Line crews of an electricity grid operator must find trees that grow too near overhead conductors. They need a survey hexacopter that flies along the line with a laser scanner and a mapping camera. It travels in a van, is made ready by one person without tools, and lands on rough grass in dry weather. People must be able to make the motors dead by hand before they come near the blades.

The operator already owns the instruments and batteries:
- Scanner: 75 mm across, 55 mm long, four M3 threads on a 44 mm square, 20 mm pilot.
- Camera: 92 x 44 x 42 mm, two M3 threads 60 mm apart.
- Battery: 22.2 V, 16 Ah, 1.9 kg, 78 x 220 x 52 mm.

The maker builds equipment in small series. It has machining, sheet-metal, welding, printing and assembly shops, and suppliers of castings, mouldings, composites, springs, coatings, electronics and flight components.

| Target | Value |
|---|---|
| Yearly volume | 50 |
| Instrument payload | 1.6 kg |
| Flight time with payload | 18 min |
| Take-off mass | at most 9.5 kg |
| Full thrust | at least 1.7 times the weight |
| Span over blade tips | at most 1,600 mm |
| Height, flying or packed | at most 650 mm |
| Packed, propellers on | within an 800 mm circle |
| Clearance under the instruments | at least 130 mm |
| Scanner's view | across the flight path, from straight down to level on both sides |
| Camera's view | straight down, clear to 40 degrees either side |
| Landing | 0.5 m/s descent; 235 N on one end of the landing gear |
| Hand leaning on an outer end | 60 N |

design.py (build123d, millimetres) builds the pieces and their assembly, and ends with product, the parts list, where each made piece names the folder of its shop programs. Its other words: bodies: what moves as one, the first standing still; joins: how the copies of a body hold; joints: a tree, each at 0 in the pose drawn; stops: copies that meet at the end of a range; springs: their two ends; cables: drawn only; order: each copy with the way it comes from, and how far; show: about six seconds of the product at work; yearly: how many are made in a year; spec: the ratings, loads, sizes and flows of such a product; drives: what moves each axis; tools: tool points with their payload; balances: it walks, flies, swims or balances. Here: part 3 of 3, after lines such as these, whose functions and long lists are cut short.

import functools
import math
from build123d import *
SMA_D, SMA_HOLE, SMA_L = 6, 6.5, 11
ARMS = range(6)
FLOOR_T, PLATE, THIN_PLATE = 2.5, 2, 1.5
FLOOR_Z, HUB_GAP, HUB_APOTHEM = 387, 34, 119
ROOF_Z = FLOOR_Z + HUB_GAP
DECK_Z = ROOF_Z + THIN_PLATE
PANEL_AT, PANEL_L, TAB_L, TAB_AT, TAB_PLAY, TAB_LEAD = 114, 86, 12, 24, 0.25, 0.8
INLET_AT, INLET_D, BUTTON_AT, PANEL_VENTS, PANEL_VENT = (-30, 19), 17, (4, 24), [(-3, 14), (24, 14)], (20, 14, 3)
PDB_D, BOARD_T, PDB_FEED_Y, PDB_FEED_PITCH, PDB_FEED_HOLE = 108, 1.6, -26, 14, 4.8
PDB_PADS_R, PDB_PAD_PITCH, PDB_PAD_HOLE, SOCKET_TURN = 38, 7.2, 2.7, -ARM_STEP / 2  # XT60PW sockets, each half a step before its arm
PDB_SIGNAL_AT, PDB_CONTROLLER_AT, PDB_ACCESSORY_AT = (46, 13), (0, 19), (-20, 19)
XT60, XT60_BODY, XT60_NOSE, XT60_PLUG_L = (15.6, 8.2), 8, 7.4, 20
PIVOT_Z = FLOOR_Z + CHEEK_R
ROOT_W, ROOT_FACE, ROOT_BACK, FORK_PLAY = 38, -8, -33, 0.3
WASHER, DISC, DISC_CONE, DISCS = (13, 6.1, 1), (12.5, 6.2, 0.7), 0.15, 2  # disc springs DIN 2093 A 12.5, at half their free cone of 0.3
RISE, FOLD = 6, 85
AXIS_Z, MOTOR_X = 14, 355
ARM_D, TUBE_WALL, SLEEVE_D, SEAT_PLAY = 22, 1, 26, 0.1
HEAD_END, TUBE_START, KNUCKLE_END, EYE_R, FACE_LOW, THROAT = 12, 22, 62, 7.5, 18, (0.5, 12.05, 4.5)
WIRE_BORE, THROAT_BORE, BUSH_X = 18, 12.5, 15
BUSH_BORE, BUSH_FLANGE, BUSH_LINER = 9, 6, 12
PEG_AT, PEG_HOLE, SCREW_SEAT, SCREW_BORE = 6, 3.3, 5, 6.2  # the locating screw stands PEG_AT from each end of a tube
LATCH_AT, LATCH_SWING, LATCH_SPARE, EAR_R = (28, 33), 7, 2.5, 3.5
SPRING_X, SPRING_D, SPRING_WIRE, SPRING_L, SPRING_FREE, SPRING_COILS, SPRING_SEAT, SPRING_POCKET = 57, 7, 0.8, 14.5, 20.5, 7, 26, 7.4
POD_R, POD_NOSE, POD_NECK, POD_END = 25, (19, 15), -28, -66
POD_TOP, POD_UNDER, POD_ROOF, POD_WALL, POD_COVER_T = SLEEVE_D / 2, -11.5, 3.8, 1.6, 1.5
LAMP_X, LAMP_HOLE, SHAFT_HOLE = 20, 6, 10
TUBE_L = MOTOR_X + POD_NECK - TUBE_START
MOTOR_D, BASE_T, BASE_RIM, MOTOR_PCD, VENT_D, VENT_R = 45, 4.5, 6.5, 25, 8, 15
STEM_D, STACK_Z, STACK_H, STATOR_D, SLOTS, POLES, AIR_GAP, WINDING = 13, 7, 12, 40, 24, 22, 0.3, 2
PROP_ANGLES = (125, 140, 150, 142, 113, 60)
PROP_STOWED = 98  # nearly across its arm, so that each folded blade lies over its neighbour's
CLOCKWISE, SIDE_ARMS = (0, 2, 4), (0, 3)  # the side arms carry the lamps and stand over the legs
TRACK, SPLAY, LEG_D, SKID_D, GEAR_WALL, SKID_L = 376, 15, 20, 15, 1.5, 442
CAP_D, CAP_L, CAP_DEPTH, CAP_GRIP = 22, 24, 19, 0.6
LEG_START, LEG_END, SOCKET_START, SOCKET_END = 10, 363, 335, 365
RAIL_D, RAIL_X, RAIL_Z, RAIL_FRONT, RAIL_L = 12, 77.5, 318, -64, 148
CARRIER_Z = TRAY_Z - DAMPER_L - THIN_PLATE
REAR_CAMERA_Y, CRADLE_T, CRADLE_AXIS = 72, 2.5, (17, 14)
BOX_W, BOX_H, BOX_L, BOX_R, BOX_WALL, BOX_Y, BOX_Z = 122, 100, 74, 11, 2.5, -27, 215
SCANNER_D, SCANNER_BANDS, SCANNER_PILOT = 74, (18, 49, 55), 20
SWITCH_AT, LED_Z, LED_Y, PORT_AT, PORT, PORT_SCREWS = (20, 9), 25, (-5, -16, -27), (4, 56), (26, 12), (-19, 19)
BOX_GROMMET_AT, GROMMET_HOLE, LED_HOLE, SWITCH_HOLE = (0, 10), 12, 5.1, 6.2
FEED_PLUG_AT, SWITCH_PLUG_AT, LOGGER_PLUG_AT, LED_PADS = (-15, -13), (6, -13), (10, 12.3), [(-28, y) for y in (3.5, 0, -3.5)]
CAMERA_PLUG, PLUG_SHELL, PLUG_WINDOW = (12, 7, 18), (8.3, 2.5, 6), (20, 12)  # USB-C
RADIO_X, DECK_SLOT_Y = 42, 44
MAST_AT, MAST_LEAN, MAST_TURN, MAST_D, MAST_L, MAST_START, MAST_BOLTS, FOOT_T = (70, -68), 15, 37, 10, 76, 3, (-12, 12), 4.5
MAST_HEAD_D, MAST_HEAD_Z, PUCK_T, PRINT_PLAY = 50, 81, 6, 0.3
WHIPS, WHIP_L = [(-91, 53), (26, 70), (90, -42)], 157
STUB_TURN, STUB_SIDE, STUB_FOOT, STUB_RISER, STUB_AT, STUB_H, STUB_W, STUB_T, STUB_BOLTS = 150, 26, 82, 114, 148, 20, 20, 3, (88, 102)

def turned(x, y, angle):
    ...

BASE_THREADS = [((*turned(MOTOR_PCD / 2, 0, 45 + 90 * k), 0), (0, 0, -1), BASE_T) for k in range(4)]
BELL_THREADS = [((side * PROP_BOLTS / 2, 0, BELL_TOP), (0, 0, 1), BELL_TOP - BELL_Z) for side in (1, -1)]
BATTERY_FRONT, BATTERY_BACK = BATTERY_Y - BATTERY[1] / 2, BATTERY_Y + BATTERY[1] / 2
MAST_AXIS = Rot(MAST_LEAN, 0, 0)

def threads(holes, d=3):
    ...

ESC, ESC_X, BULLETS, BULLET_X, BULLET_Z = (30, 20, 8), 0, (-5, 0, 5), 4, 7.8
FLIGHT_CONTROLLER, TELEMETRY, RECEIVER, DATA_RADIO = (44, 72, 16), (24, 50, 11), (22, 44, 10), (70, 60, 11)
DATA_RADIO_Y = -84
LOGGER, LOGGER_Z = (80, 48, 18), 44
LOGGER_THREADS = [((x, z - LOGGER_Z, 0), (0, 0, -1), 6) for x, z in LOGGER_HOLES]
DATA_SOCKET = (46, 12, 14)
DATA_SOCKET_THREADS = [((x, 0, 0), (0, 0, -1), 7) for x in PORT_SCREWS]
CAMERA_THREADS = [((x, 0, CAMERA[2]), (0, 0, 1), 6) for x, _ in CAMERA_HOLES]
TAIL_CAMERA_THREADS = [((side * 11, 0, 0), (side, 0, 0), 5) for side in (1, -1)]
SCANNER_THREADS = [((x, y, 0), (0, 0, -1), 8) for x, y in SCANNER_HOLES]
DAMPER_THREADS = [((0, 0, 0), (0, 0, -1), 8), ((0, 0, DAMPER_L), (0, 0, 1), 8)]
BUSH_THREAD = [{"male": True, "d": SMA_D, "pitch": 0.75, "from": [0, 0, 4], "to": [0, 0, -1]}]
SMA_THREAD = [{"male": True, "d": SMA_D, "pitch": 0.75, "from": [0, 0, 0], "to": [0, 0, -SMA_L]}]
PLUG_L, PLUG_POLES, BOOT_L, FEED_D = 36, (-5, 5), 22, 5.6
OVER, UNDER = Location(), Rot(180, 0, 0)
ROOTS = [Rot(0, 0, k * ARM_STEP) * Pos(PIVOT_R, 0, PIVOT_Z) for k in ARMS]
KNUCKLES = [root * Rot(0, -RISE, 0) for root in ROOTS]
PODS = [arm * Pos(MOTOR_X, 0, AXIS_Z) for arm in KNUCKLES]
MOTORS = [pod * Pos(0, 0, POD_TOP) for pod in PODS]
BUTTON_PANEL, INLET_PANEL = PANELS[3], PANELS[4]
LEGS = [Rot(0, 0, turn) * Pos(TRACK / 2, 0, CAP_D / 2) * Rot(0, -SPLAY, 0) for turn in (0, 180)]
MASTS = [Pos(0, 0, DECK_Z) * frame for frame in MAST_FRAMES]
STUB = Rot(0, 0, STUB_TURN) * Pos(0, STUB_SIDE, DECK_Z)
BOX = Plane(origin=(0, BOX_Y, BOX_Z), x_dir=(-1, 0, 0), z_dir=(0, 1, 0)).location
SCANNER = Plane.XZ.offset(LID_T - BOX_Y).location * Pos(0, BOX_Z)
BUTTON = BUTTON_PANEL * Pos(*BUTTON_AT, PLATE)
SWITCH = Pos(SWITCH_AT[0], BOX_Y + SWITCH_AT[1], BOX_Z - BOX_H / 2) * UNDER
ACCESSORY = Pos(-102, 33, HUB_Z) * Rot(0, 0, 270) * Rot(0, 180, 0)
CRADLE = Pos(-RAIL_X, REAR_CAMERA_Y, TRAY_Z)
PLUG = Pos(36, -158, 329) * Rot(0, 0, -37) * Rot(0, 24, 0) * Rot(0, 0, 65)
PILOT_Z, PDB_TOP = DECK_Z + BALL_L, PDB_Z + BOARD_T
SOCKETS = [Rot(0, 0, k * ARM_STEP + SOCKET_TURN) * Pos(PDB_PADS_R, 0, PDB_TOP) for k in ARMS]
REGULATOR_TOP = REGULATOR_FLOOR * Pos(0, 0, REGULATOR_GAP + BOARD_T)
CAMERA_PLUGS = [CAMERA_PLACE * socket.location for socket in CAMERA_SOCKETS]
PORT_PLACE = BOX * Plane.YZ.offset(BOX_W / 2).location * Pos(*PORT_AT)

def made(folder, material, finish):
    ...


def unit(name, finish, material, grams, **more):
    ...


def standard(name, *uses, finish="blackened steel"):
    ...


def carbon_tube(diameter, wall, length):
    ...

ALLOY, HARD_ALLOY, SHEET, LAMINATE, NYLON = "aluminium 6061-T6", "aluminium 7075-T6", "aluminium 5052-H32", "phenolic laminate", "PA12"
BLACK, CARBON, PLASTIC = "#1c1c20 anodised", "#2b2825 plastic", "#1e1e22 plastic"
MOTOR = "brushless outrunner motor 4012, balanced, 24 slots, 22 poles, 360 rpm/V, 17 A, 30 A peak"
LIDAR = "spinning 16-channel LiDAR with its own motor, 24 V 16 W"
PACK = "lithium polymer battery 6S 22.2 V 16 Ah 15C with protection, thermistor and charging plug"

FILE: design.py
BATTERY_PLUG = "two-pole anti-spark battery plug and socket, 120 A, 200 A for 30 s"

PIECES = {
    "Lower plate": made("lower_plate", HARD_ALLOY, BLACK),
    "Upper plate": made("upper_plate", HARD_ALLOY, BLACK),
    "Side panel": made("side_panel", LAMINATE, PLASTIC),
    "Inlet panel": made("inlet_panel", LAMINATE, PLASTIC),
    "Button panel": made("button_panel", LAMINATE, PLASTIC),
    "Root block": made("root_block", ALLOY, BLACK),
    "Pivot pin": made("pivot_pin", "stainless steel 420", "stainless steel"),
    "Distribution board": made("distribution_board", "FR4", "green plastic"),
    "Spacer": made("spacer", ALLOY, "aluminium"),
    "Knuckle": made("knuckle", ALLOY, BLACK),
    "Latch lever": made("latch_lever", ALLOY, BLACK),
    "Latch spring": made("latch_spring", "stainless steel 304", "stainless steel"),
    "Motor pod": made("motor_pod", ALLOY, BLACK),
    "Pod cover": made("pod_cover", SHEET, BLACK),
    "Propeller plate": made("propeller_plate", SHEET, BLACK),
    "Leg block": made("leg_block", ALLOY, "#55555a anodised"),
    "Leg plate": made("leg_plate", HARD_ALLOY, BLACK),
    "Tee": made("tee", ALLOY, BLACK),
    "Skid cap": made("skid_cap", "rubber EPDM", "black rubber"),
    "Hanger": made("hanger", ALLOY, BLACK),
    "Rail clamp": made("rail_clamp", ALLOY, BLACK),
    "Battery tray": made("battery_tray", SHEET, BLACK),
    "Battery pad": made("battery_pad", "rubber EPDM", "black rubber"),
    "Stop pad": made("stop_pad", "rubber EPDM", "black rubber"),
    "Camera cradle": made("camera_cradle", NYLON, PLASTIC),
    "Payload plate": made("payload_plate", HARD_ALLOY, BLACK),
    "Right box bracket": made("right_box_bracket", SHEET, BLACK),
    "Left box bracket": made("left_box_bracket", SHEET, BLACK),
    "Sensor box": made("sensor_box", ALLOY, BLACK),
    "Box lid": made("box_lid", ALLOY, "#2a2a32 anodised"),
    "Regulator board": made("regulator_board", "FR4", "green plastic"),
    "Camera housing": made("camera_housing", NYLON, PLASTIC),
    "Cover": made("cover", NYLON, "#e6e01a paint"),
    "Cover post": made("cover_post", ALLOY, "aluminium"),
    "Controller plate": made("controller_plate", LAMINATE, PLASTIC),
    "Mast foot": made("mast_foot", NYLON, PLASTIC),
    "Mast head": made("mast_head", NYLON, PLASTIC),
    "Antenna bracket": made("antenna_bracket", SHEET, BLACK),

    **standard("ISO7380 M2.5x6", "Pod cover screw"),
    **standard("ISO7380 M3x6", "Board screw", "Spacer screw", "Locating screw", "Leg locating screw", "Tray screw", "Inertial unit screw", "Logger screw", "Camera screw"),
    **standard("ISO7380 M3x8", "Root screw", "Motor screw", "Hanger screw", "Cradle screw", "Box screw", "Data socket screw", "Housing screw", "Cover screw"),
    **standard("ISO7380 M3x10", "Deck bolt"),
    **standard("ISO7380 M3x12", "Regulator screw", "Mast bolt"),
    **standard("ISO7380 M3x12", "Propeller screw", "Lid screw", "Scanner screw", finish="stainless steel"),
    **standard("ISO7380 M3x16", "Leg plate screw"),
    **standard("ISO7380 M4x8", "Damper screw", finish="stainless steel"),
    **standard("ISO7380 M4x10", "Bracket bolt"),
    **standard("ISO4762 M2x6", "Tail camera screw"),
    **standard("ISO4762 M3x12", "Knuckle screw", "Pod screw", "Leg bolt", "Skid bolt", "Rail screw"),
    **standard("ISO10511 M3", "Regulator nut", "Deck nut"),
    **standard("ISO10511 M4", "Bracket nut"),
    **standard("ISO7040 M5", "Pivot nut"),
    **standard("ISO7089 M5", "Nut washer"),
    **standard("ISO4035 M6x0.75", "Antenna nut", "Switch nut", finish="steel"),
    **standard("ISO2338 2.5x8", "Lid dowel", "Inertial unit dowel", finish="stainless steel"),
    **standard("ISO2338 3x8", "Root dowel", finish="stainless steel"),
    **standard("ISO2338 3x16", "Catch pin", "Latch pin", finish="stainless steel"),
    **standard("INSERT M3x6", "Insert", finish="brass"),
    **standard("LED 5", "Status lamp", finish="#4a4a58 plastic"),

    "Arm tube": carbon_tube(ARM_D, TUBE_WALL, TUBE_L),
    "Leg tube": carbon_tube(LEG_D, GEAR_WALL, LEG_END - LEG_START),
    "Skid": carbon_tube(SKID_D, GEAR_WALL, SKID_L),
    "Rail": carbon_tube(RAIL_D, TUBE_WALL, RAIL_L),
    "Mast": carbon_tube(MAST_D, TUBE_WALL, MAST_L),
    "Clockwise propeller": unit("carbon propeller 17 x 5.8, balanced, clockwise", PLASTIC, "carbon fibre", 30),
    "Anticlockwise propeller": unit("carbon propeller 17 x 5.8, balanced, anticlockwise", PLASTIC, "carbon fibre", 30),
    "Disc spring": unit("disc spring DIN 2093 A 12.5 x 6.2 x 0.7", "blackened steel", "spring steel", 0.5),
    "Friction washer": unit("friction washer 13 x 6.1 x 1, woven lining", "#4a4038 plastic", LAMINATE, 0.2),
    "Thrust washer": unit("thrust washer 13 x 6.1 x 1, PTFE-faced bronze", "brass", "phosphor bronze", 0.8),
    "Regulator spacer": unit("spacer 6 x 3.2 x 3", "aluminium", "aluminium", 0.2),
    "Safety button": unit("miniature push button switch, 0.1 A", "grey plastic", "PA6", 4, threads=BUSH_THREAD),
    "Payload switch": unit("miniature toggle switch 28 V 5 A", PLASTIC, "PA6", 5, threads=BUSH_THREAD),
    "Motor base": unit(MOTOR, "aluminium", "aluminium", 19, threads=threads(BASE_THREADS)),
    "Stator": unit(MOTOR, "copper", "copper", 70),
    "Magnet ring": unit(MOTOR, "#1c1c20 paint", "steel", 32),
    "Bell": unit(MOTOR, "aluminium", "aluminium", 18, threads=threads(BELL_THREADS)),
    "Motor shaft": unit(MOTOR, "stainless steel", "stainless steel 420", 4),
    "Speed controller": unit("brushless speed controller 6S 25 V 40 A with 5 V output and bullet sockets", "#20242c plastic", "FR4", 26),
    "Arm socket": unit("XT60PW board socket 30 A", "#d8a018 plastic", "PA6", 3),
    "Arm plug": unit("XT60 cable plug 30 A", "#d8a018 plastic", "PA6", 4),
    "Lamp": unit("LED navigation lamp 5 V 0.5 W", "#ff5040 plastic", "PC", 3),
    "Inlet grommet": unit("grommet 17 x 13", "#e08a30 plastic", "silicone", 1.5),
    "Box grommet": unit("grommet 12 x 9.5", "black rubber", "rubber EPDM", 0.5),
    "Lead sleeve": unit("silicone cable sleeve 8 x 6", "black rubber", "silicone", 0.2),
    "Cable bush": unit("cable grommet with a long sleeve, 18 x 12.5 x 9", "black rubber", "silicone", 2),
    "Rail plug": unit("ribbed tube plug 12 x 1", PLASTIC, "LDPE", 0.4),
    "Gap pad": unit("thermal gap pad 28 x 14 x 3.5, 3 W/mK", "#8890a0 plastic", "silicone", 3.5),
    "Port cap": unit("oval blanking plug 26 x 12", "#34363a plastic", "rubber EPDM", 1.5),
    "Accessory socket": unit("XT60 plug and socket 30 A", "#d8a018 plastic", "PA6", 4),
    "Battery": unit(PACK, "#33353a plastic", "PVC", 1900),
    "Charging plug": unit(PACK, "#f0e020 plastic", "PA6", 4),
    "Battery plug": unit(BATTERY_PLUG, "#e8b414 plastic", "PA6", 30),
    "Plug boot": unit(BATTERY_PLUG, "black rubber", "silicone", 1),
    "Front strap": unit("hook-and-loop strap 20 x 350", "black fabric", "fabric", 6, flexible=True),
    "Rear strap": unit("hook-and-loop strap 20 x 350, red", "#8a1c14 plastic", "fabric", 6, flexible=True),
    "Tail camera": unit("FPV camera 22 mm, 5 V 1 W", PLASTIC, "ABS", 12, threads=threads(TAIL_CAMERA_THREADS, 2)),
    "Payload damper": unit("silicone bobbin mount 20 x 30, M4 both ends", "#f07818 plastic", "silicone", 14, threads=threads(DAMPER_THREADS, 4)),
    "Controller damper": unit("hollow silicone damping ball 12 x 10 for 6 mm holes, 0.5 N/mm", "black rubber", "silicone", 0.7),
    "Data radio": unit("video and data radio 24 V 6 W", "aluminium", "aluminium", 70),
    "Scanner base": unit(LIDAR, "#cfc4bc paint", "aluminium", 160, threads=threads(SCANNER_THREADS)),
    "Scanner head": unit(LIDAR, "#30503a plastic", "aluminium", 150),
    "Scanner window": unit(LIDAR, "#0c0c10 plastic", "PC", 20),
    "Scanner cap": unit(LIDAR, "#f4f0f0 paint", "aluminium", 50),
    "Inertial unit": unit("inertial measurement unit 5 V 1 W, with locating hole and slot", "#c05818 paint", "aluminium", 40),
    "Logger": unit("logging computer with RTK receiver 5 V 10 W", "aluminium", "aluminium", 90, threads=threads(LOGGER_THREADS)),
    "Data socket": unit("USB-C panel socket with its lead", PLASTIC, "PVC", 8, threads=threads(DATA_SOCKET_THREADS)),
    "Camera plug": unit("USB-C cable plug", PLASTIC, "PVC", 3),
    "Camera": unit("mapping camera with 16 mm lens, 5 V 3 W", PLASTIC, "aluminium", 190, threads=threads(CAMERA_THREADS)),
    "Flight controller": unit("flight controller with inertial sensors, barometer and two CAN ports, 5 V 2 W", "#303036 plastic", "ABS", 60),
    "Telemetry radio": unit("telemetry radio 868 MHz 5 V 0.5 W", PLASTIC, "ABS", 20),
    "Control receiver": unit("control receiver 2.4 GHz 5 V 0.5 W", PLASTIC, "ABS", 14),
    "Satellite antenna": unit("GNSS receiver and compass module 50 mm, CAN, 5 V 0.5 W", "#38383c plastic", "ABS", 22),
    "Survey antenna": unit("helical GNSS antenna 30 x 35, SMA bulkhead", "#707074 plastic", "PC", 20, threads=SMA_THREAD),
    "Whip": unit("whip antenna 157 mm, SMA bulkhead", PLASTIC, "TPU", 12, threads=SMA_THREAD),
}


def some(name, count, start=0):
    return [f"{name}-{n + 1}" for n in range(start, start + count)]


def of(k, name, count=1):
    """The copies of a piece that belong to the k-th arm or leg."""
    return some(name, count, k * count)


def spot(frame, x=0, y=0, z=0):
    return list((frame * Pos(x, y, z)).position)


def way(frame, x=0, y=0, z=0):
    return [a - b for a, b in zip(spot(frame, x, y, z), spot(frame))]


def put(names, frame=OVER, x=0, y=0, z=0, travel=40):
    return {"put": [names] if isinstance(names, str) else names, "from": way(frame, x, y, z), "travel": travel}


def first(name):
    return {"put": [name]}

def group(name, *steps):
    return {"group": name, "steps": list(steps)}


def propeller_of(k):
    return f"{'Clockwise' if k in CLOCKWISE else 'Anticlockwise'} propeller-{k // 2 + 1}"


def stowed(k):
    """The turn that lays a propeller across its arm."""
    return (PROP_ANGLES[k] - PROP_STOWED) * (1 if k in CLOCKWISE else -1) % 180


def lamp_of(k):
    return of(SIDE_ARMS.index(k), "Lamp") if k in SIDE_ARMS else []


BODIES, JOINS, JOINTS, STOPS, SPRINGS, DRIVES = {"hub": ["Lower plate-1"], "scanner head": ["Scanner head-1"]}, [], [], [], [], []
for k in ARMS:
    n = k + 1
    BODIES[f"arm {n}"] = [f"{name}-{n}" for name in ("Knuckle", "Friction washer", "Thrust washer", "Cable bush", "Lead sleeve", "Latch pin", "Latch spring", "Arm tube", "Motor pod",
                                                     "Pod cover", "Speed controller", "Motor base", "Stator")] + [
        *of(k, "Knuckle screw", 2), *of(k, "Pod screw", 2), *of(k, "Locating screw"), *of(k + len(ARMS), "Locating screw"),
        *of(k, "Pod cover screw", 3), *of(k, "Motor screw", 4), *lamp_of(k)]
    BODIES[f"latch {n}"] = [f"Latch lever-{n}"]
    BODIES[f"rotor {n}"] = [f"{name}-{n}" for name in ("Motor shaft", "Bell", "Magnet ring", "Propeller plate")] + [propeller_of(k), *of(k, "Propeller screw", 2)]
    JOINS += [[f"{a}-{n}", f"{b}-{n}", how] for a, b, how in (
        ("Catch pin", "Root block", "press"), ("Latch pin", "Knuckle", "press"), ("Cable bush", "Knuckle", "press"), ("Lead sleeve", "Motor base", "press"),
        ("Friction washer", "Knuckle", "glue"), ("Thrust washer", "Knuckle", "glue"), ("Arm tube", "Knuckle", "clamp"), ("Arm tube", "Motor pod", "clamp"),
        ("Speed controller", "Pod cover", "glue"), ("Arm plug", "Arm socket", "press"))]
    JOINS += [[f"Arm socket-{n}", "Distribution board-1", "solder"], *([pin, f"Root block-{n}", "press"] for pin in of(k, "Root dowel", 2))]
    JOINS += [[lamp, f"Pod cover-{n}", "glue"] for lamp in lamp_of(k)]
    # At 0 the hook wedges an arm on its end face; at FOLD it lies on its heel. It folds on its skids, and the propellers stay on
    JOINTS += [
        {"name": f"fold {n}", "type": "hinge", "on": "hub", "moves": f"arm {n}", "at": spot(ROOTS[k]), "axis": way(ROOTS[k], y=1), "range": [0, FOLD],
         "after": {f"latch {n}": LATCH_SWING, f"rotor {n}": stowed(k)}, "holds_by": [f"Latch lever-{n}", f"Catch pin-{n}"]},
        {"name": f"latch {n}", "type": "hinge", "on": f"arm {n}", "moves": f"latch {n}", "at": spot(KNUCKLES[k], LATCH_AT[0], 0, LATCH_AT[1]),
         "axis": way(ROOTS[k], y=1), "range": [0, LATCH_SWING]},
        {"name": f"rotor {n}", "type": "hinge", "on": f"arm {n}", "moves": f"rotor {n}", "at": spot(MOTORS[k]), "axis": way(MOTORS[k], z=-1 if k in CLOCKWISE else 1)}]
    STOPS += [{"joint": f"fold {n}", "at": at, "between": [f"Knuckle-{n}", f"Root block-{n}"]} for at in (0, FOLD)]
    STOPS += [{"joint": f"latch {n}", "at": at, "between": [f"Latch lever-{n}", f"{stop}-{n}"]} for at, stop in ((0, "Catch pin"), (LATCH_SWING, "Knuckle"))]
    SPRINGS.append({"copy": f"Latch spring-{n}", "from": [f"arm {n}", spot(KNUCKLES[k], SPRING_X, 0, SPRING_SEAT)],
                    "to": [f"latch {n}", spot(KNUCKLES[k], SPRING_X, 0, SPRING_SEAT + SPRING_L)]})
    # 360 rpm/V gives 0.0265 N m/A, at 17 A steady and 28 A peak. Hover takes 0.3 N m at 3,900 rpm; 27 N of thrust takes 0.6 N m at 5,500
    DRIVES.append({"joint": f"rotor {n}", "by": [f"Stator-{n}", f"Magnet ring-{n}"], "rated": 0.45, "peak": 0.75, "speed": 5500 * 6, "brake": False})
JOINTS.append({"name": "scanner", "type": "hinge", "on": "hub", "moves": "scanner head", "at": spot(SCANNER), "axis": [0, -1, 0]})
DRIVES.append({"joint": "scanner", "by": ["Scanner base-1", "Scanner head-1"], "rated": 0.02, "peak": 0.05, "speed": 1200 * 6, "brake": False})

for k in range(2):
    JOINS += [[cap, f"{host}-{k + 1}", "press"] for host, name in (("Skid", "Skid cap"), ("Rail", "Rail plug")) for cap in of(k, name, 2)]
    JOINS += [[f"{a}-{k + 1}", f"{b}-{k + 1}", "clamp"] for a, b in (("Leg tube", "Leg block"), ("Leg tube", "Tee"), ("Skid", "Tee"))]
    JOINS += [[f"{a}-{k + 1}", f"{b}-1", how] for a, b, how in (
        ("Lid dowel", "Sensor box", "press"), ("Inertial unit dowel", "Box lid", "press"), ("Camera plug", "Camera", "press"))]
    JOINS += [[clamp, f"Rail-{k + 1}", "clamp"] for clamp in (*of(k, "Hanger", 2), *some("Rail clamp", 2 + k, 2 * k))]
    JOINS += [[f"{a}-{k + 1}", f"{b}-{k + 1}", "glue"] for a, b in (("Mast", "Mast foot"), ("Mast head", "Mast"), ("Satellite antenna", "Mast head"))]
JOINS += [["Charging plug-1", "Battery-1", "glue"], ["Accessory socket-1", "Lower plate-1", "glue"], *([pad, "Battery tray-1", "glue"] for pad in ("Battery pad-1", "Stop pad-1"))]
JOINS += [[copy, "Sensor box-1", "glue"] for copy in ("Gap pad-1", *some("Status lamp", 3))]
# These units sit on double-sided tape and peel off to be changed, as the speed controllers do from their thermal tape
JOINS += [[f"{a}-1", f"{b}-1", "glue"] for a, b in (
    ("Data radio", "Payload plate"), ("Flight controller", "Controller plate"), ("Telemetry radio", "Upper plate"), ("Control receiver", "Upper plate"))]
JOINS += [[ball, plate, "snap"] for ball in some("Controller damper", 4) for plate in ("Upper plate-1", "Controller plate-1")]
# The knurled inserts are melted in
JOINS += [[insert, "Camera housing-1", "press"] for insert in some("Insert", 4)]
JOINS += [["Inlet grommet-1", "Inlet panel-1", "snap"], ["Box grommet-1", "Sensor box-1", "snap"], ["Port cap-1", "Sensor box-1", "press"]]
JOINS += [[strap, "Battery-1", "tie"] for strap in ("Front strap-1", "Rear strap-1")]
# Every screw in a metal thread, and the antenna and switch nuts, take medium threadlocker, which is no piece here


def root_steps(k):
    n = k + 1
    return [group(f"root {n}", first(f"Root block-{n}"), put(of(k, "Root dowel", 2), z=-1), put(f"Catch pin-{n}", ROOTS[k], y=1)), put(f"@root {n}", z=1)]


def arm_steps(k):
    """An arm is built, wired and tried on the bench. Its plug goes through the root block, and it is lowered into the fork."""
    n, pod = k + 1, PODS[k]
    return [
        group(f"knuckle {n}", first(f"Knuckle-{n}"), put(f"Cable bush-{n}", pod, x=1, travel=70), put(f"Thrust washer-{n}", pod, y=1), put(f"Friction washer-{n}", pod, y=-1),
              put(f"Latch spring-{n}", pod, z=1), put(f"Latch lever-{n}", pod, z=1), put(f"Latch pin-{n}", pod, y=1)),
        group(f"controller {n}", first(f"Pod cover-{n}"), put(f"Speed controller-{n}", pod, z=1), *(put(lamp, pod, z=-1) for lamp in lamp_of(k))),
        group(f"arm {n}", first(f"Motor pod-{n}"), put([f"{name}-{n}" for name in ("Motor base", "Stator", "Magnet ring", "Bell", "Motor shaft")], pod, z=1),
              put(of(k, "Motor screw", 4), pod, z=-1), put(f"Lead sleeve-{n}", pod, z=-1),
              put(f"Arm tube-{n}", pod, x=-1, travel=60), put(of(k + len(ARMS), "Locating screw"), pod, z=1), put(of(k, "Pod screw", 2), pod, y=1),
              put(f"@knuckle {n}", pod, x=-1, travel=60), put(of(k, "Locating screw"), pod, z=-1), put(of(k, "Knuckle screw", 2), pod, y=1),
              put(f"@controller {n}", pod, z=-1), put(of(k, "Pod cover screw", 3), pod, z=-1)),
        put(f"@arm {n}", z=1, travel=50), put(f"Pivot pin-{n}", pod, y=1, travel=50),
        *(put(name, pod, y=-1, travel=15) for name in (*of(k, "Disc spring", DISCS), f"Nut washer-{n}", f"Pivot nut-{n}")), put(f"Arm plug-{n}", SOCKETS[k], x=1, travel=15)]


def leg_steps(k):
    n, leg = k + 1, LEGS[k]
    bolts, (top_peg, foot_peg), caps = of(k, "Leg bolt", 4), of(k, "Leg locating screw", 2), of(k, "Skid cap", 2)
    return [
        group(f"leg {n}", first(f"Tee-{n}"), put(f"Skid-{n}", leg, y=1, travel=270), put(of(k, "Skid bolt", 2), leg, z=1),
              put(f"Leg tube-{n}", leg, z=1), put(foot_peg, leg, x=1), put(bolts[2:], leg, y=1), put(caps[0], leg, y=1), put(caps[1], leg, y=-1)),
        put(f"@leg {n}", leg, z=-1), put(top_peg, leg, x=1, travel=15), put(bolts[:2], leg, y=1, travel=25)]


def rail_steps(k):
    """Clamps and hangers slide on one by one, and find their own line before any screw is tight."""
    n, plugs = k + 1, of(k, "Rail plug", 2)
    fittings = [put(of(k, name, 2)[end], y=side, travel=70) for name in ("Rail clamp", "Hanger") for end, side in enumerate((-1, 1))]
    return group(f"rail {n}", first(f"Rail-{n}"), *fittings, put(plugs[0], y=-1), put(plugs[1], y=1))


def mast_steps(k):
    n, axis = k + 1, MASTS[k] * MAST_AXIS
    return [put(f"Mast-{n}", axis, z=1), put(f"Mast head-{n}", axis, z=1), put(f"Satellite antenna-{n}", z=1)]


ORDER = [
    first("Lower plate-1"),
    *(step for k in ARMS for step in root_steps(k)), put(some("Root screw", 16), z=-1), put(some("Leg plate", 2), z=-1), put(some("Leg plate screw", 8), z=-1),
    put(some("Leg block", 2), z=-1), put(some("Leg plate screw", 8, 8), z=1), put("Accessory socket-1", z=-1), *leg_steps(0), *leg_steps(1),
    put(some("Spacer", 4), z=1), put(some("Spacer screw", 4), z=-1),
    # The battery's leads go through the inlet panel and are soldered to the board on a preheater, before either is in the hub
    group("board", first("Distribution board-1"), put(some("Arm socket", 6), z=1)), group("inlet", first("Inlet panel-1"), put("Inlet grommet-1", INLET_PANEL, z=1)),
    put("@board", z=1), put("@inlet", z=1), put(some("Board screw", 4), z=1),

    rail_steps(0), rail_steps(1),
    group("tray", first("Battery tray-1"), put("Battery pad-1", z=1), put("Stop pad-1", y=-1), put(some("Payload damper", 4), z=-1), put(some("Damper screw", 4), z=1),
          put("@rail 1", x=1), put("@rail 2", x=-1), put(some("Tray screw", 8), z=1)),
    put("@tray", z=-1, travel=70), put(some("Hanger screw", 8), z=1),
    group("tail camera", first("Rail clamp-5"), put("Camera cradle-1", z=1), put(some("Cradle screw", 2), z=1), put("Tail camera-1", z=1),
          put("Tail camera screw-1", x=1), put("Tail camera screw-2", x=-1)),
    put("@tail camera", y=1), put([*some("Rail screw", 2), *some("Rail screw", 2, 4)], x=1, travel=15), put([*some("Rail screw", 2, 2), *some("Rail screw", 3, 6)], x=-1, travel=15),

    *(step for k in ARMS for step in arm_steps(k)),
    group("button", first("Button panel-1"), put("Safety button-1", BUTTON, z=-1), put("Switch nut-1", BUTTON, z=1)),
    put(some("Side panel", 4), z=1), put("@button", z=1),
    group("deck", first("Upper plate-1"), put(some("Cover post", 4) + some("Controller damper", 4), z=1), put(some("Cover screw", 4), z=-1),
          put("Controller plate-1", z=1), put(["Flight controller-1", "Telemetry radio-1", "Control receiver-1"], z=1),
          put([*some("Mast foot", 2), "Antenna bracket-1"], z=1), put(some("Mast bolt", 4) + some("Deck bolt", 2), z=1), put(some("Deck nut", 6), z=-1),
          put([*some("Whip", 3), "Survey antenna-1"], z=1), put(some("Antenna nut", 4), z=-1)),
    put("@deck", z=1), put(some("Root screw", 24, 16), z=1), put("Cover-1", z=1, travel=50), put(some("Cover screw", 4, 4), z=1), *mast_steps(0), *mast_steps(1),

    group("carrier", first("Payload plate-1"), put(["Right box bracket-1", "Left box bracket-1"], z=-1), put(some("Bracket bolt", 4), z=-1),
          put(some("Bracket nut", 4), z=1), put("Data radio-1", z=1)),
    put("@carrier", z=-1), put(some("Damper screw", 4, 4), z=-1),
    group("camera", first("Camera housing-1"), put(some("Insert", 4), y=-1), put("Camera-1", y=-1, travel=60), put(some("Camera screw", 2), y=1), put("Camera plug-2", x=-1)),
    group("lid", first("Box lid-1"), put(some("Inertial unit dowel", 2), y=1), put(["Scanner base-1", "Scanner head-1", "Scanner window-1", "Scanner cap-1"], y=-1), put(some("Scanner screw", 4), y=1),
          put("Inertial unit-1", y=1), put(some("Inertial unit screw", 2), y=1)),
    group("sensor box", first("Sensor box-1"), put(some("Lid dowel", 2), y=-1), put("@camera", y=1), put(some("Housing screw", 4), y=-1, travel=90), put("Camera plug-1", y=-1, travel=90),
          put("Box grommet-1", z=1), put("Data socket-1", x=1, travel=15), put(some("Data socket screw", 2), x=-1), put("Port cap-1", x=-1), put(some("Status lamp", 3), x=1, travel=15),
          put(some("Regulator screw", 4), z=-1), put([*some("Regulator spacer", 4), "Gap pad-1"], z=1, travel=15), put("Regulator board-1", z=1, travel=15),
          put(some("Regulator nut", 4), z=1, travel=15), put("Logger-1", y=-1, travel=80), put(some("Logger screw", 4), z=1),
          put("Payload switch-1", z=1, travel=22), put("Switch nut-2", z=-1), put("@lid", y=-1), put(some("Lid screw", 4), y=-1)),
    put("@sensor box", z=-1, travel=60), put(some("Box screw", 3), x=-1), put(some("Box screw", 3, 3), x=1),
    put(["Battery-1", "Charging plug-1"], y=-1, travel=260), {"put": ["Front strap-1"], "in_place": "wound"}, {"put": ["Rear strap-1"], "in_place": "wound"},
    put(["Battery plug-1", "Plug boot-1"], y=-1),
    *(put(names, MOTORS[k], z=1) for k in ARMS for names in (propeller_of(k), f"Propeller plate-{k + 1}", of(k, "Propeller screw", 2))),
]


def lead(d, finish, *points):
    """A cable through (x, y, z, direction) points of the hub, or (body, frame, x, y, z, direction) points."""
    points = [p if isinstance(p[0], str) else ("hub", OVER, *p) for p in points]
    return {"d": d, "finish": finish, "through": [[body, spot(frame, x, y, z), way(frame, *along)] for body, frame, x, y, z, along in points]}


PX, NX, PY, NY, PZ, NZ = (1, 0, 0), (-1, 0, 0), (0, 1, 0), (0, -1, 0), (0, 0, 1), (0, 0, -1)
RED, BLACK_WIRE, WHITE, COAX = "#d8342c plastic", "black rubber", "white plastic", "#b8a888 plastic"
# Each arm's leads run in an S-bend from their plug to the root block, with 20 mm of slack for the 14 that a fold draws: x, y, heading
SERVICE_LOOP = [(-79, -41, -30), (-60, -38, 30), (-52, -28, 75), (-48, -12, 75), (ROOT_BACK, 0, 0)]
TUBE_WAVE = [(x, 5 * (-1) ** n) for n, x in enumerate(range(60, 280, 30))]  # slack that lets the pod's cover swing down


def arm_leads(k):
    arm, root, knuckle, pod, socket = f"arm {k + 1}", ROOTS[k], KNUCKLES[k], PODS[k], SOCKETS[k]
    esc, board, level_z = POD_UNDER + ESC[2] - 3, ESC_X - ESC[0] / 2, PDB_TOP + XT60[1] / 2 - PIVOT_Z

    def through_tube(d, finish, start, loop, y, z, end_z):
        hub = [("hub", root, px + turned(0, y, angle)[0], py + turned(0, y, angle)[1], level_z + 1.6 + z, (*turned(1, 0, angle), 0)) for px, py, angle in loop]
        return lead(d, finish, ("hub", socket, *start, PX), *hub, ("hub", root, ROOT_FACE, y, 12 + z, (1, 0, 0.15)), (arm, knuckle, BUSH_X - BUSH_LINER, y, AXIS_Z + z, PX),
                    (arm, knuckle, TUBE_START + PEG_AT, y, AXIS_Z + z, PX), *((arm, knuckle, x, y + aside, AXIS_Z + z, PX) for x, aside in TUBE_WAVE),
                    (arm, pod, POD_NECK - 20, y, z, PX), (arm, pod, POD_NECK - 3, y, z - 2.5, (1, 0, -0.25)), (arm, pod, board, 1.5 * y, end_z, (1, 0, -0.3)))

    def phase(n):
        """From the winding round a loop, long enough to plug in with the cover off."""
        y, side, bullet_z = BULLETS[n], 1 - n, POD_UNDER + BULLET_Z
        far = 14 + 2.2 * side
        return lead(1.8, BLACK_WIRE, (arm, pod, VENT_R, 2.1 * side, POD_TOP + STACK_Z - WINDING, NZ), (arm, pod, VENT_R, 2.1 * side, 11.5, NZ),
                    (arm, pod, 9.5 + side, 5 + 2.4 * side, 4.5, (-1, 1.1, 0)), (arm, pod, -3, far, 4.5, NX),
                    (arm, pod, -3 - math.hypot(far - y, 8.5) / 2, (far + y) / 2, 0.3, (0, y - far, -8.5)), (arm, pod, -3, y, bullet_z, PX), (arm, pod, BULLET_X, y, bullet_z, PX))

    plug_end = XT60_BODY + XT60_PLUG_L
    return [*(through_tube(3.2, finish, (plug_end, side * PDB_PAD_PITCH / 2, XT60[1] / 2), SERVICE_LOOP, 1.7 * side, -1.6, esc - 1) for side, finish in ((1, RED), (-1, BLACK_WIRE))),
            through_tube(2, WHITE, (PDB_SIGNAL_AT[0] - PDB_PADS_R + 4, PDB_SIGNAL_AT[1], 2), SERVICE_LOOP[1:], 0, 1.6, esc + 0.5), *(phase(n) for n in range(len(BULLETS))),
            *(lead(0.8, finish, (arm, pod, 14, 8.5 * side, esc, PZ), (arm, pod, 17, 5 * side, esc + 4, (1, -1.2 * side, 0)), (arm, pod, LAMP_X, side, POD_UNDER + 2.5, NZ))
              for _ in lamp_of(k) for side, finish in ((1, RED), (-1, BLACK_WIRE)))]


def battery_leads(pole):
    """8 AWG from the pack to the plug, and from there, both sleeved red, through the front panel to the board. pole: 1 plus, -1 minus"""
    x, inlet = PLUG_POLES[pole > 0], (INLET_AT[0], -PANEL_AT, FLOOR_Z + INLET_AT[1] + 3 * pole)
    return [lead(FEED_D, RED if pole > 0 else BLACK_WIRE, (-18, BATTERY_FRONT, 344 + 4 * pole, NY), (-19 - 2 * pole, -151 - 3 * pole, 319, (0.1, 0, -1)),
                 (5 + pole, -153, 293 - 4 * pole, PX), ("hub", PLUG, x, 0, -PLUG_L / 2, PZ)),
            lead(FEED_D, RED, ("hub", PLUG, x, 0, PLUG_L / 2, PZ), ("hub", PLUG, x, 0, PLUG_L / 2 + BOOT_L, PZ), (50 + 3 * pole, -167 + 3 * pole, 385 + pole, (-0.2, 0.1, 1)),
                 (26, -154 + 3 * pole, 405 + 3 * pole, (-1, 0.4, 0.1)), (-8, -142, inlet[2], (-1, 0.2, 0)), (inlet[0], inlet[1] - 5, inlet[2], PY), (inlet[0], inlet[1] + 5, inlet[2], PY),
                 (pole * 4 - 16, -76, 412 + 2 * pole, (0.5, 1, 0.15)), (pole * 4, PDB_FEED_Y - 18, PDB_TOP + 18, (0.15 * pole, 1, 0)), (pole * PDB_FEED_PITCH / 2, PDB_FEED_Y, PDB_TOP, NZ))]


def mast_lead(k):
    side, mast = (1, -1)[k], MASTS[k] * MAST_AXIS
    return lead(2.5, BLACK_WIRE, (10 * side, -34, SOCKET_Z, NY), (8 * side, -44, PILOT_Z - 2, NZ), (8 * side, -DECK_SLOT_Y, DECK_Z + 2, NZ), (22 * side, -48, 414, (side, -0.3, -0.1)),
                (59 * side, -62, 411, (side, -0.4, 0)), ("hub", mast, 0, 0, 0, PZ), ("hub", mast, 0, 0, MAST_HEAD_Z / math.cos(math.radians(MAST_LEAN)), PZ))


SOCKET_Z, STUD_Z, BOX_TOP, RADIO_Z = PILOT_Z + PLATE + 5, DECK_Z - SMA_L + 1, BOX_Z + BOX_H / 2, CARRIER_Z + THIN_PLATE + DATA_RADIO[2] / 2
GROMMET_Y, LOGGER_FRONT, LOGGER_UNDER = BOX_Y + BOX_GROMMET_AT[1], BOX_Y + LOGGER_Z - LOGGER[1] / 2, BOX_Z + BOX_H / 2 - BOX_WALL - LOGGER[2]

# Supply rails
#   22.2 V, 41 A in hover, 120 A at full thrust, 170 A while the rotors speed up: flight battery > anti-spark plug (the hard stop) > 8 AWG pair > distribution board
#     > six XT60 plugs and 14 AWG pairs, 28 A each > speed controllers (40 A) > bullet plugs > three phase leads each > stators. There are no brakes and no encoders.
#     The motors' path has no fuse, as none may open in flight; the pack's protection works only while it is being charged, and the controllers limit the current.
#   22.2 V, 1.8 A: 5 A fuse > accessory socket > data radio, which feeds the tail camera
#     > 3 A fuse > payload switch > regulator board > logger > scanner (its own motor, driver and encoder)
#   5 V, 0.8 A: 2 A fuse > the distribution board's converter > flight controller > telemetry radio, control receiver, and by CAN the receiver and compass on each mast
#   5 V, 0.1 A: the two side arms' speed controllers > lamps
#   5 V, 2.8 A of 4: the regulator board's converter > status lamps and logger > inertial unit, camera and survey antenna
#   Throttles: flight controller > distribution board > a plug and a white pair, signal and ground, in each arm. The safety button and the radio's motor cut hold them at zero.
#   Data: scanner, inertial unit and camera > logger > the socket behind the port cap, so that the box stays shut
CABLES = [
    *(cable for k in ARMS for cable in arm_leads(k)), *battery_leads(1), *battery_leads(-1), mast_lead(0), mast_lead(1),
    # flight controller: supply and throttles, safety button, radios and their whips
    *(lead(d, finish, (x, PDB_CONTROLLER_AT[1] + 2, PDB_TOP + 4, PZ), (x, 30, 413, (0, 1, 0.2)), (x, DECK_SLOT_Y, DECK_Z + 1, (0, 0.2, 1)), (x, 44.5, PILOT_Z - 3, PZ), (x, 34, SOCKET_Z, NY))
      for d, finish, x in ((1.3, RED, -3.4), (1.3, BLACK_WIRE, -1.5), (3, WHITE, 2))),
    *(lead(1.2, finish, ("hub", BUTTON, -3 * side, 0, -PLATE - 14, NZ), (-50, -36 + side, 413, (1, 0.3, 0)), (-22, -36 + side, 419, (1, -0.3, 0)), (side - 1, -DECK_SLOT_Y + 2, DECK_Z + 3, PZ),
           (side, -43, PILOT_Z, PZ), (side, -34, SOCKET_Z, PY)) for side, finish in ((1, RED), (-1, BLACK_WIRE))),
    *(lead(1, finish, (12 * side, 34, SOCKET_Z + z, PY), (19 * side, 42, SOCKET_Z + 2 + z, (side, 0, 0)), (34 * side, 33, SOCKET_Z + 3 + z, (side, -1, 0)),
           (RADIO_X * side, 16 - z, DECK_Z + size[2], NZ)) for side, size in ((-1, TELEMETRY), (1, RECEIVER)) for z, finish in ((-1.1, BLACK_WIRE), (0, RED), (1.1, WHITE))),
    lead(1.8, COAX, (-RADIO_X, TELEMETRY[1] / 2, DECK_Z + 7, PY), (-RADIO_X, 32, ROOF_Z, NZ), (-52, 34, STUD_Z, (-1, 0.3, 0)), (WHIPS[0][0] + SMA_D / 2, WHIPS[0][1], STUD_Z, NX)),
    lead(1.8, COAX, (RADIO_X, -RECEIVER[1] / 2, DECK_Z + 7, NY), (RADIO_X, -32, ROOF_Z, NZ), (52, -34, STUD_Z, (1, -0.3, 0)), (WHIPS[2][0] - SMA_D / 2, WHIPS[2][1], STUD_Z, PX)),
    # data radio: whip, supply, both cameras
    lead(1.8, COAX, (-DATA_RADIO[0] / 2, -86, RADIO_Z, NX), (-66, -80, 316, (-0.5, 0.3, 0.6)), (-69, -68, 340, (0.1, 0.5, 1)), (-64, -42, 372, (0, 0.5, 1)),
         (-64, -28, FLOOR_Z + 5, (0, 1, 0.2)), (-64, 0, FLOOR_Z + 6, PY), (-58, 34, FLOOR_Z + 6, (0.4, 1, 0)), (-36, 60, 398, (0.7, 1, 0.4)), (-8, 72, STUD_Z, PX),
         (WHIPS[1][0] - SMA_D / 2, WHIPS[1][1], STUD_Z, PX)),
    lead(3, BLACK_WIRE, (*PDB_ACCESSORY_AT, PDB_TOP, PZ), (-29, 25, 411, (-1, 0.7, 0)), (-46, 39, 408, (-1, 0.8, -0.6)), (-58, 43, FLOOR_Z + 4, (-0.6, 0, -1)), (-76, 35, 379, (-1, -0.3, 0)),
         ("hub", ACCESSORY, 0, 10, 4, NY)),
    lead(3, BLACK_WIRE, ("hub", ACCESSORY, 3, -10, 4, NY), (-123, 36, 368, NZ), (-106, 40, 338, (1, 0.3, -1)), (-96, 44, 308, (0.3, 0.2, -1)), (-74, 58, 297, (1, 0.4, 0.2)),
         (-34, 56, RADIO_Z, (1, -0.5, 0)), (-14, 20, RADIO_Z, NY), (-14, DATA_RADIO_Y + DATA_RADIO[1] / 2, RADIO_Z, NY)),
    lead(1.8, BLACK_WIRE, ("hub", CRADLE, 0, CRADLE_AXIS[0], CRADLE_AXIS[1] + 10, PZ), (-77, 98, 359, PY), (-70, 114, 335, NZ), (-50, 104, 309, (0.6, -1, -0.1)), (0, 50, RADIO_Z, (0.3, -1, 0)),
         (10, DATA_RADIO_Y + DATA_RADIO[1] / 2, RADIO_Z, NY)),
    lead(4, "#2c3480 plastic", ("hub", CAMERA_PLUGS[1], 0, 0, CAMERA_PLUG[2], PZ), (-79, 67, 244, (0, -1, 0.6)), (-70, 40, 260, (0.2, -1, 0.3)), (-68, -14, 274, (0, -1, 0.2)),
         (-68, -72, 288, (0.1, -1, 0.4)), (-54, -101, 302, (1, -0.6, 0.3)), (-DATA_RADIO[0] / 2, -105, RADIO_Z, PX)),
    # sensor box: supply, survey antenna, scanner, inertial unit, camera, data socket, switch and lamps
    lead(3, BLACK_WIRE, ("hub", ACCESSORY, -3, -10, 4, NY), (-127, 32, 366, NZ), (-110, 40, 334, (1, 0.4, -1)), (-97, 52, 298, (0.4, 0.3, -1)), (-56, 58, 286, (1, -0.3, 0)),
         (-18, 10, 286, (0.5, -1, 0)), (-2.5, GROMMET_Y - 1, BOX_TOP + 4, NZ), (-2.5, GROMMET_Y - 1, BOX_TOP - 6, NZ),
         (-24, -12, 236, (-0.5, 0.3, -1)), ("hub", REGULATOR_TOP, *FEED_PLUG_AT, 7, NZ)),
    lead(1.8, BLACK_WIRE, ("hub", STUB, STUB_AT, 0, STUB_H - SMA_L, NZ), (-126, 54, 384, (0.7, 0, -1)), (-100, 56, 345, (0.2, 0, -1)), (-94, 62, 300, (0.3, 0.2, -1)), (-56, 62, 280, (1, -0.3, 0)),
         (-8, 6, 280, (0.4, -1, 0)), (0, GROMMET_Y + 2.7, BOX_TOP + 3, NZ), (0, GROMMET_Y + 2.7, BOX_TOP - 6, NZ), (-2, LOGGER_FRONT, 251, PY)),
    lead(3.5, BLACK_WIRE, ("hub", SCANNER, 0, SCANNER_D / 2 + 23, SCANNER_BANDS[0] / 2, PY), (1, -30, 287.5, PY), (2, GROMMET_Y - 1, 275, NZ), (2, GROMMET_Y - 1, BOX_TOP - 6, NZ),
         (2, LOGGER_FRONT, 248, PY)),
    lead(2, WHITE, (12, BOX_Y + 14, BOX_Z + 17, PZ), (12, LOGGER_FRONT + 1.5, LOGGER_UNDER, PZ)),
    lead(2.5, WHITE, ("hub", CAMERA_PLUGS[0], 0, 0, CAMERA_PLUG[2], PZ), (0, 21, LOGGER_UNDER, PZ)),
    lead(3, BLACK_WIRE, ("hub", PORT_PLACE, 0, 0, -BOX_WALL - DATA_SOCKET[2], NZ), (-26, 29, LOGGER_UNDER, PZ)),
    *(lead(1.5, RED, ("hub", SWITCH, 2.4 * x, 0, -BOX_WALL - 14, NZ), (9 + x, -9 + x, 195 + x, (-1, 1, 0)),
           ("hub", REGULATOR_TOP, SWITCH_PLUG_AT[0] + x, SWITCH_PLUG_AT[1], 7, NZ)) for x in (-1.25, 1.25)),
    lead(4, BLACK_WIRE, ("hub", REGULATOR_TOP, *LOGGER_PLUG_AT, 9, PZ), (-10, 8, LOGGER_UNDER, PZ)),
    *(lead(1.2, WHITE, ("hub", BOX, BOX_W / 2 - BOX_WALL - 5, y, LED_Z, NX), ("hub", REGULATOR_TOP, *pads, 0, NZ)) for y, pads in zip(LED_Y, LED_PADS)),
]

ROTOR_NAMES = [f"rotor {k + 1}" for k in ARMS]
FOLDS, LATCHES = [f"fold {k + 1}" for k in ARMS], [f"latch {k + 1}" for k in ARMS]

product = {
    "name": "Survey hexacopter",
    "yearly": 50,
    "balances": True,
    "pieces": PIECES,
    "bodies": BODIES,
    "joins": JOINS,
    "joints": JOINTS,
    "stops": STOPS,
    "springs": SPRINGS,
    "drives": DRIVES,
    "tools": [{"on": "Payload plate-1", "at": [0, 0, CARRIER_Z], "payload_kg": 1.6}],
    "cables": CABLES,
    "order": ORDER,
    "show": [
        {"move": {**dict.fromkeys(LATCHES, LATCH_SWING), **{ROTOR_NAMES[k]: stowed(k) for k in ARMS}}, "seconds": 0.4},
        {"move": dict.fromkeys(FOLDS, FOLD), "seconds": 1},
        {"move": dict.fromkeys(FOLDS, 0), "seconds": 1},
        {"move": dict.fromkeys(LATCHES, 0), "seconds": 0.3},
        {"light": True, "seconds": 0.3},
        {"move": {**dict.fromkeys(ROTOR_NAMES, 2160), "scanner": 1080}, "seconds": 3.5, "steady": True},
    ],
    # Loads: full thrust, a hand leaning on a latched arm, 3 g on one skid's end, and a touchdown at 0.5 m/s, 7 g, on a leg and on the tray.
    "spec": {"grams": 8000, "size": [None, None, 580], "volts": 22.2, "run_hours": 0.3,
             "loads": [{"on": "Motor base-2", "newtons": 27, "way": way(MOTORS[1], z=1), "at": spot(MOTORS[1])},
                       {"on": "Motor pod-3", "newtons": 60, "way": [0, 0, -1], "at": spot(PODS[2])},
                       {"on": "Skid-1", "newtons": 235, "way": [0, 0, 1], "at": spot(LEGS[0], y=SKID_L / 2 - CAP_DEPTH)},
                       {"on": "Tee-2", "newtons": 320, "way": [-0.45, 0, 0.9], "at": spot(LEGS[1])},
                       {"on": "Battery tray-1", "newtons": 230, "way": [0, 0, -1]}]},
}
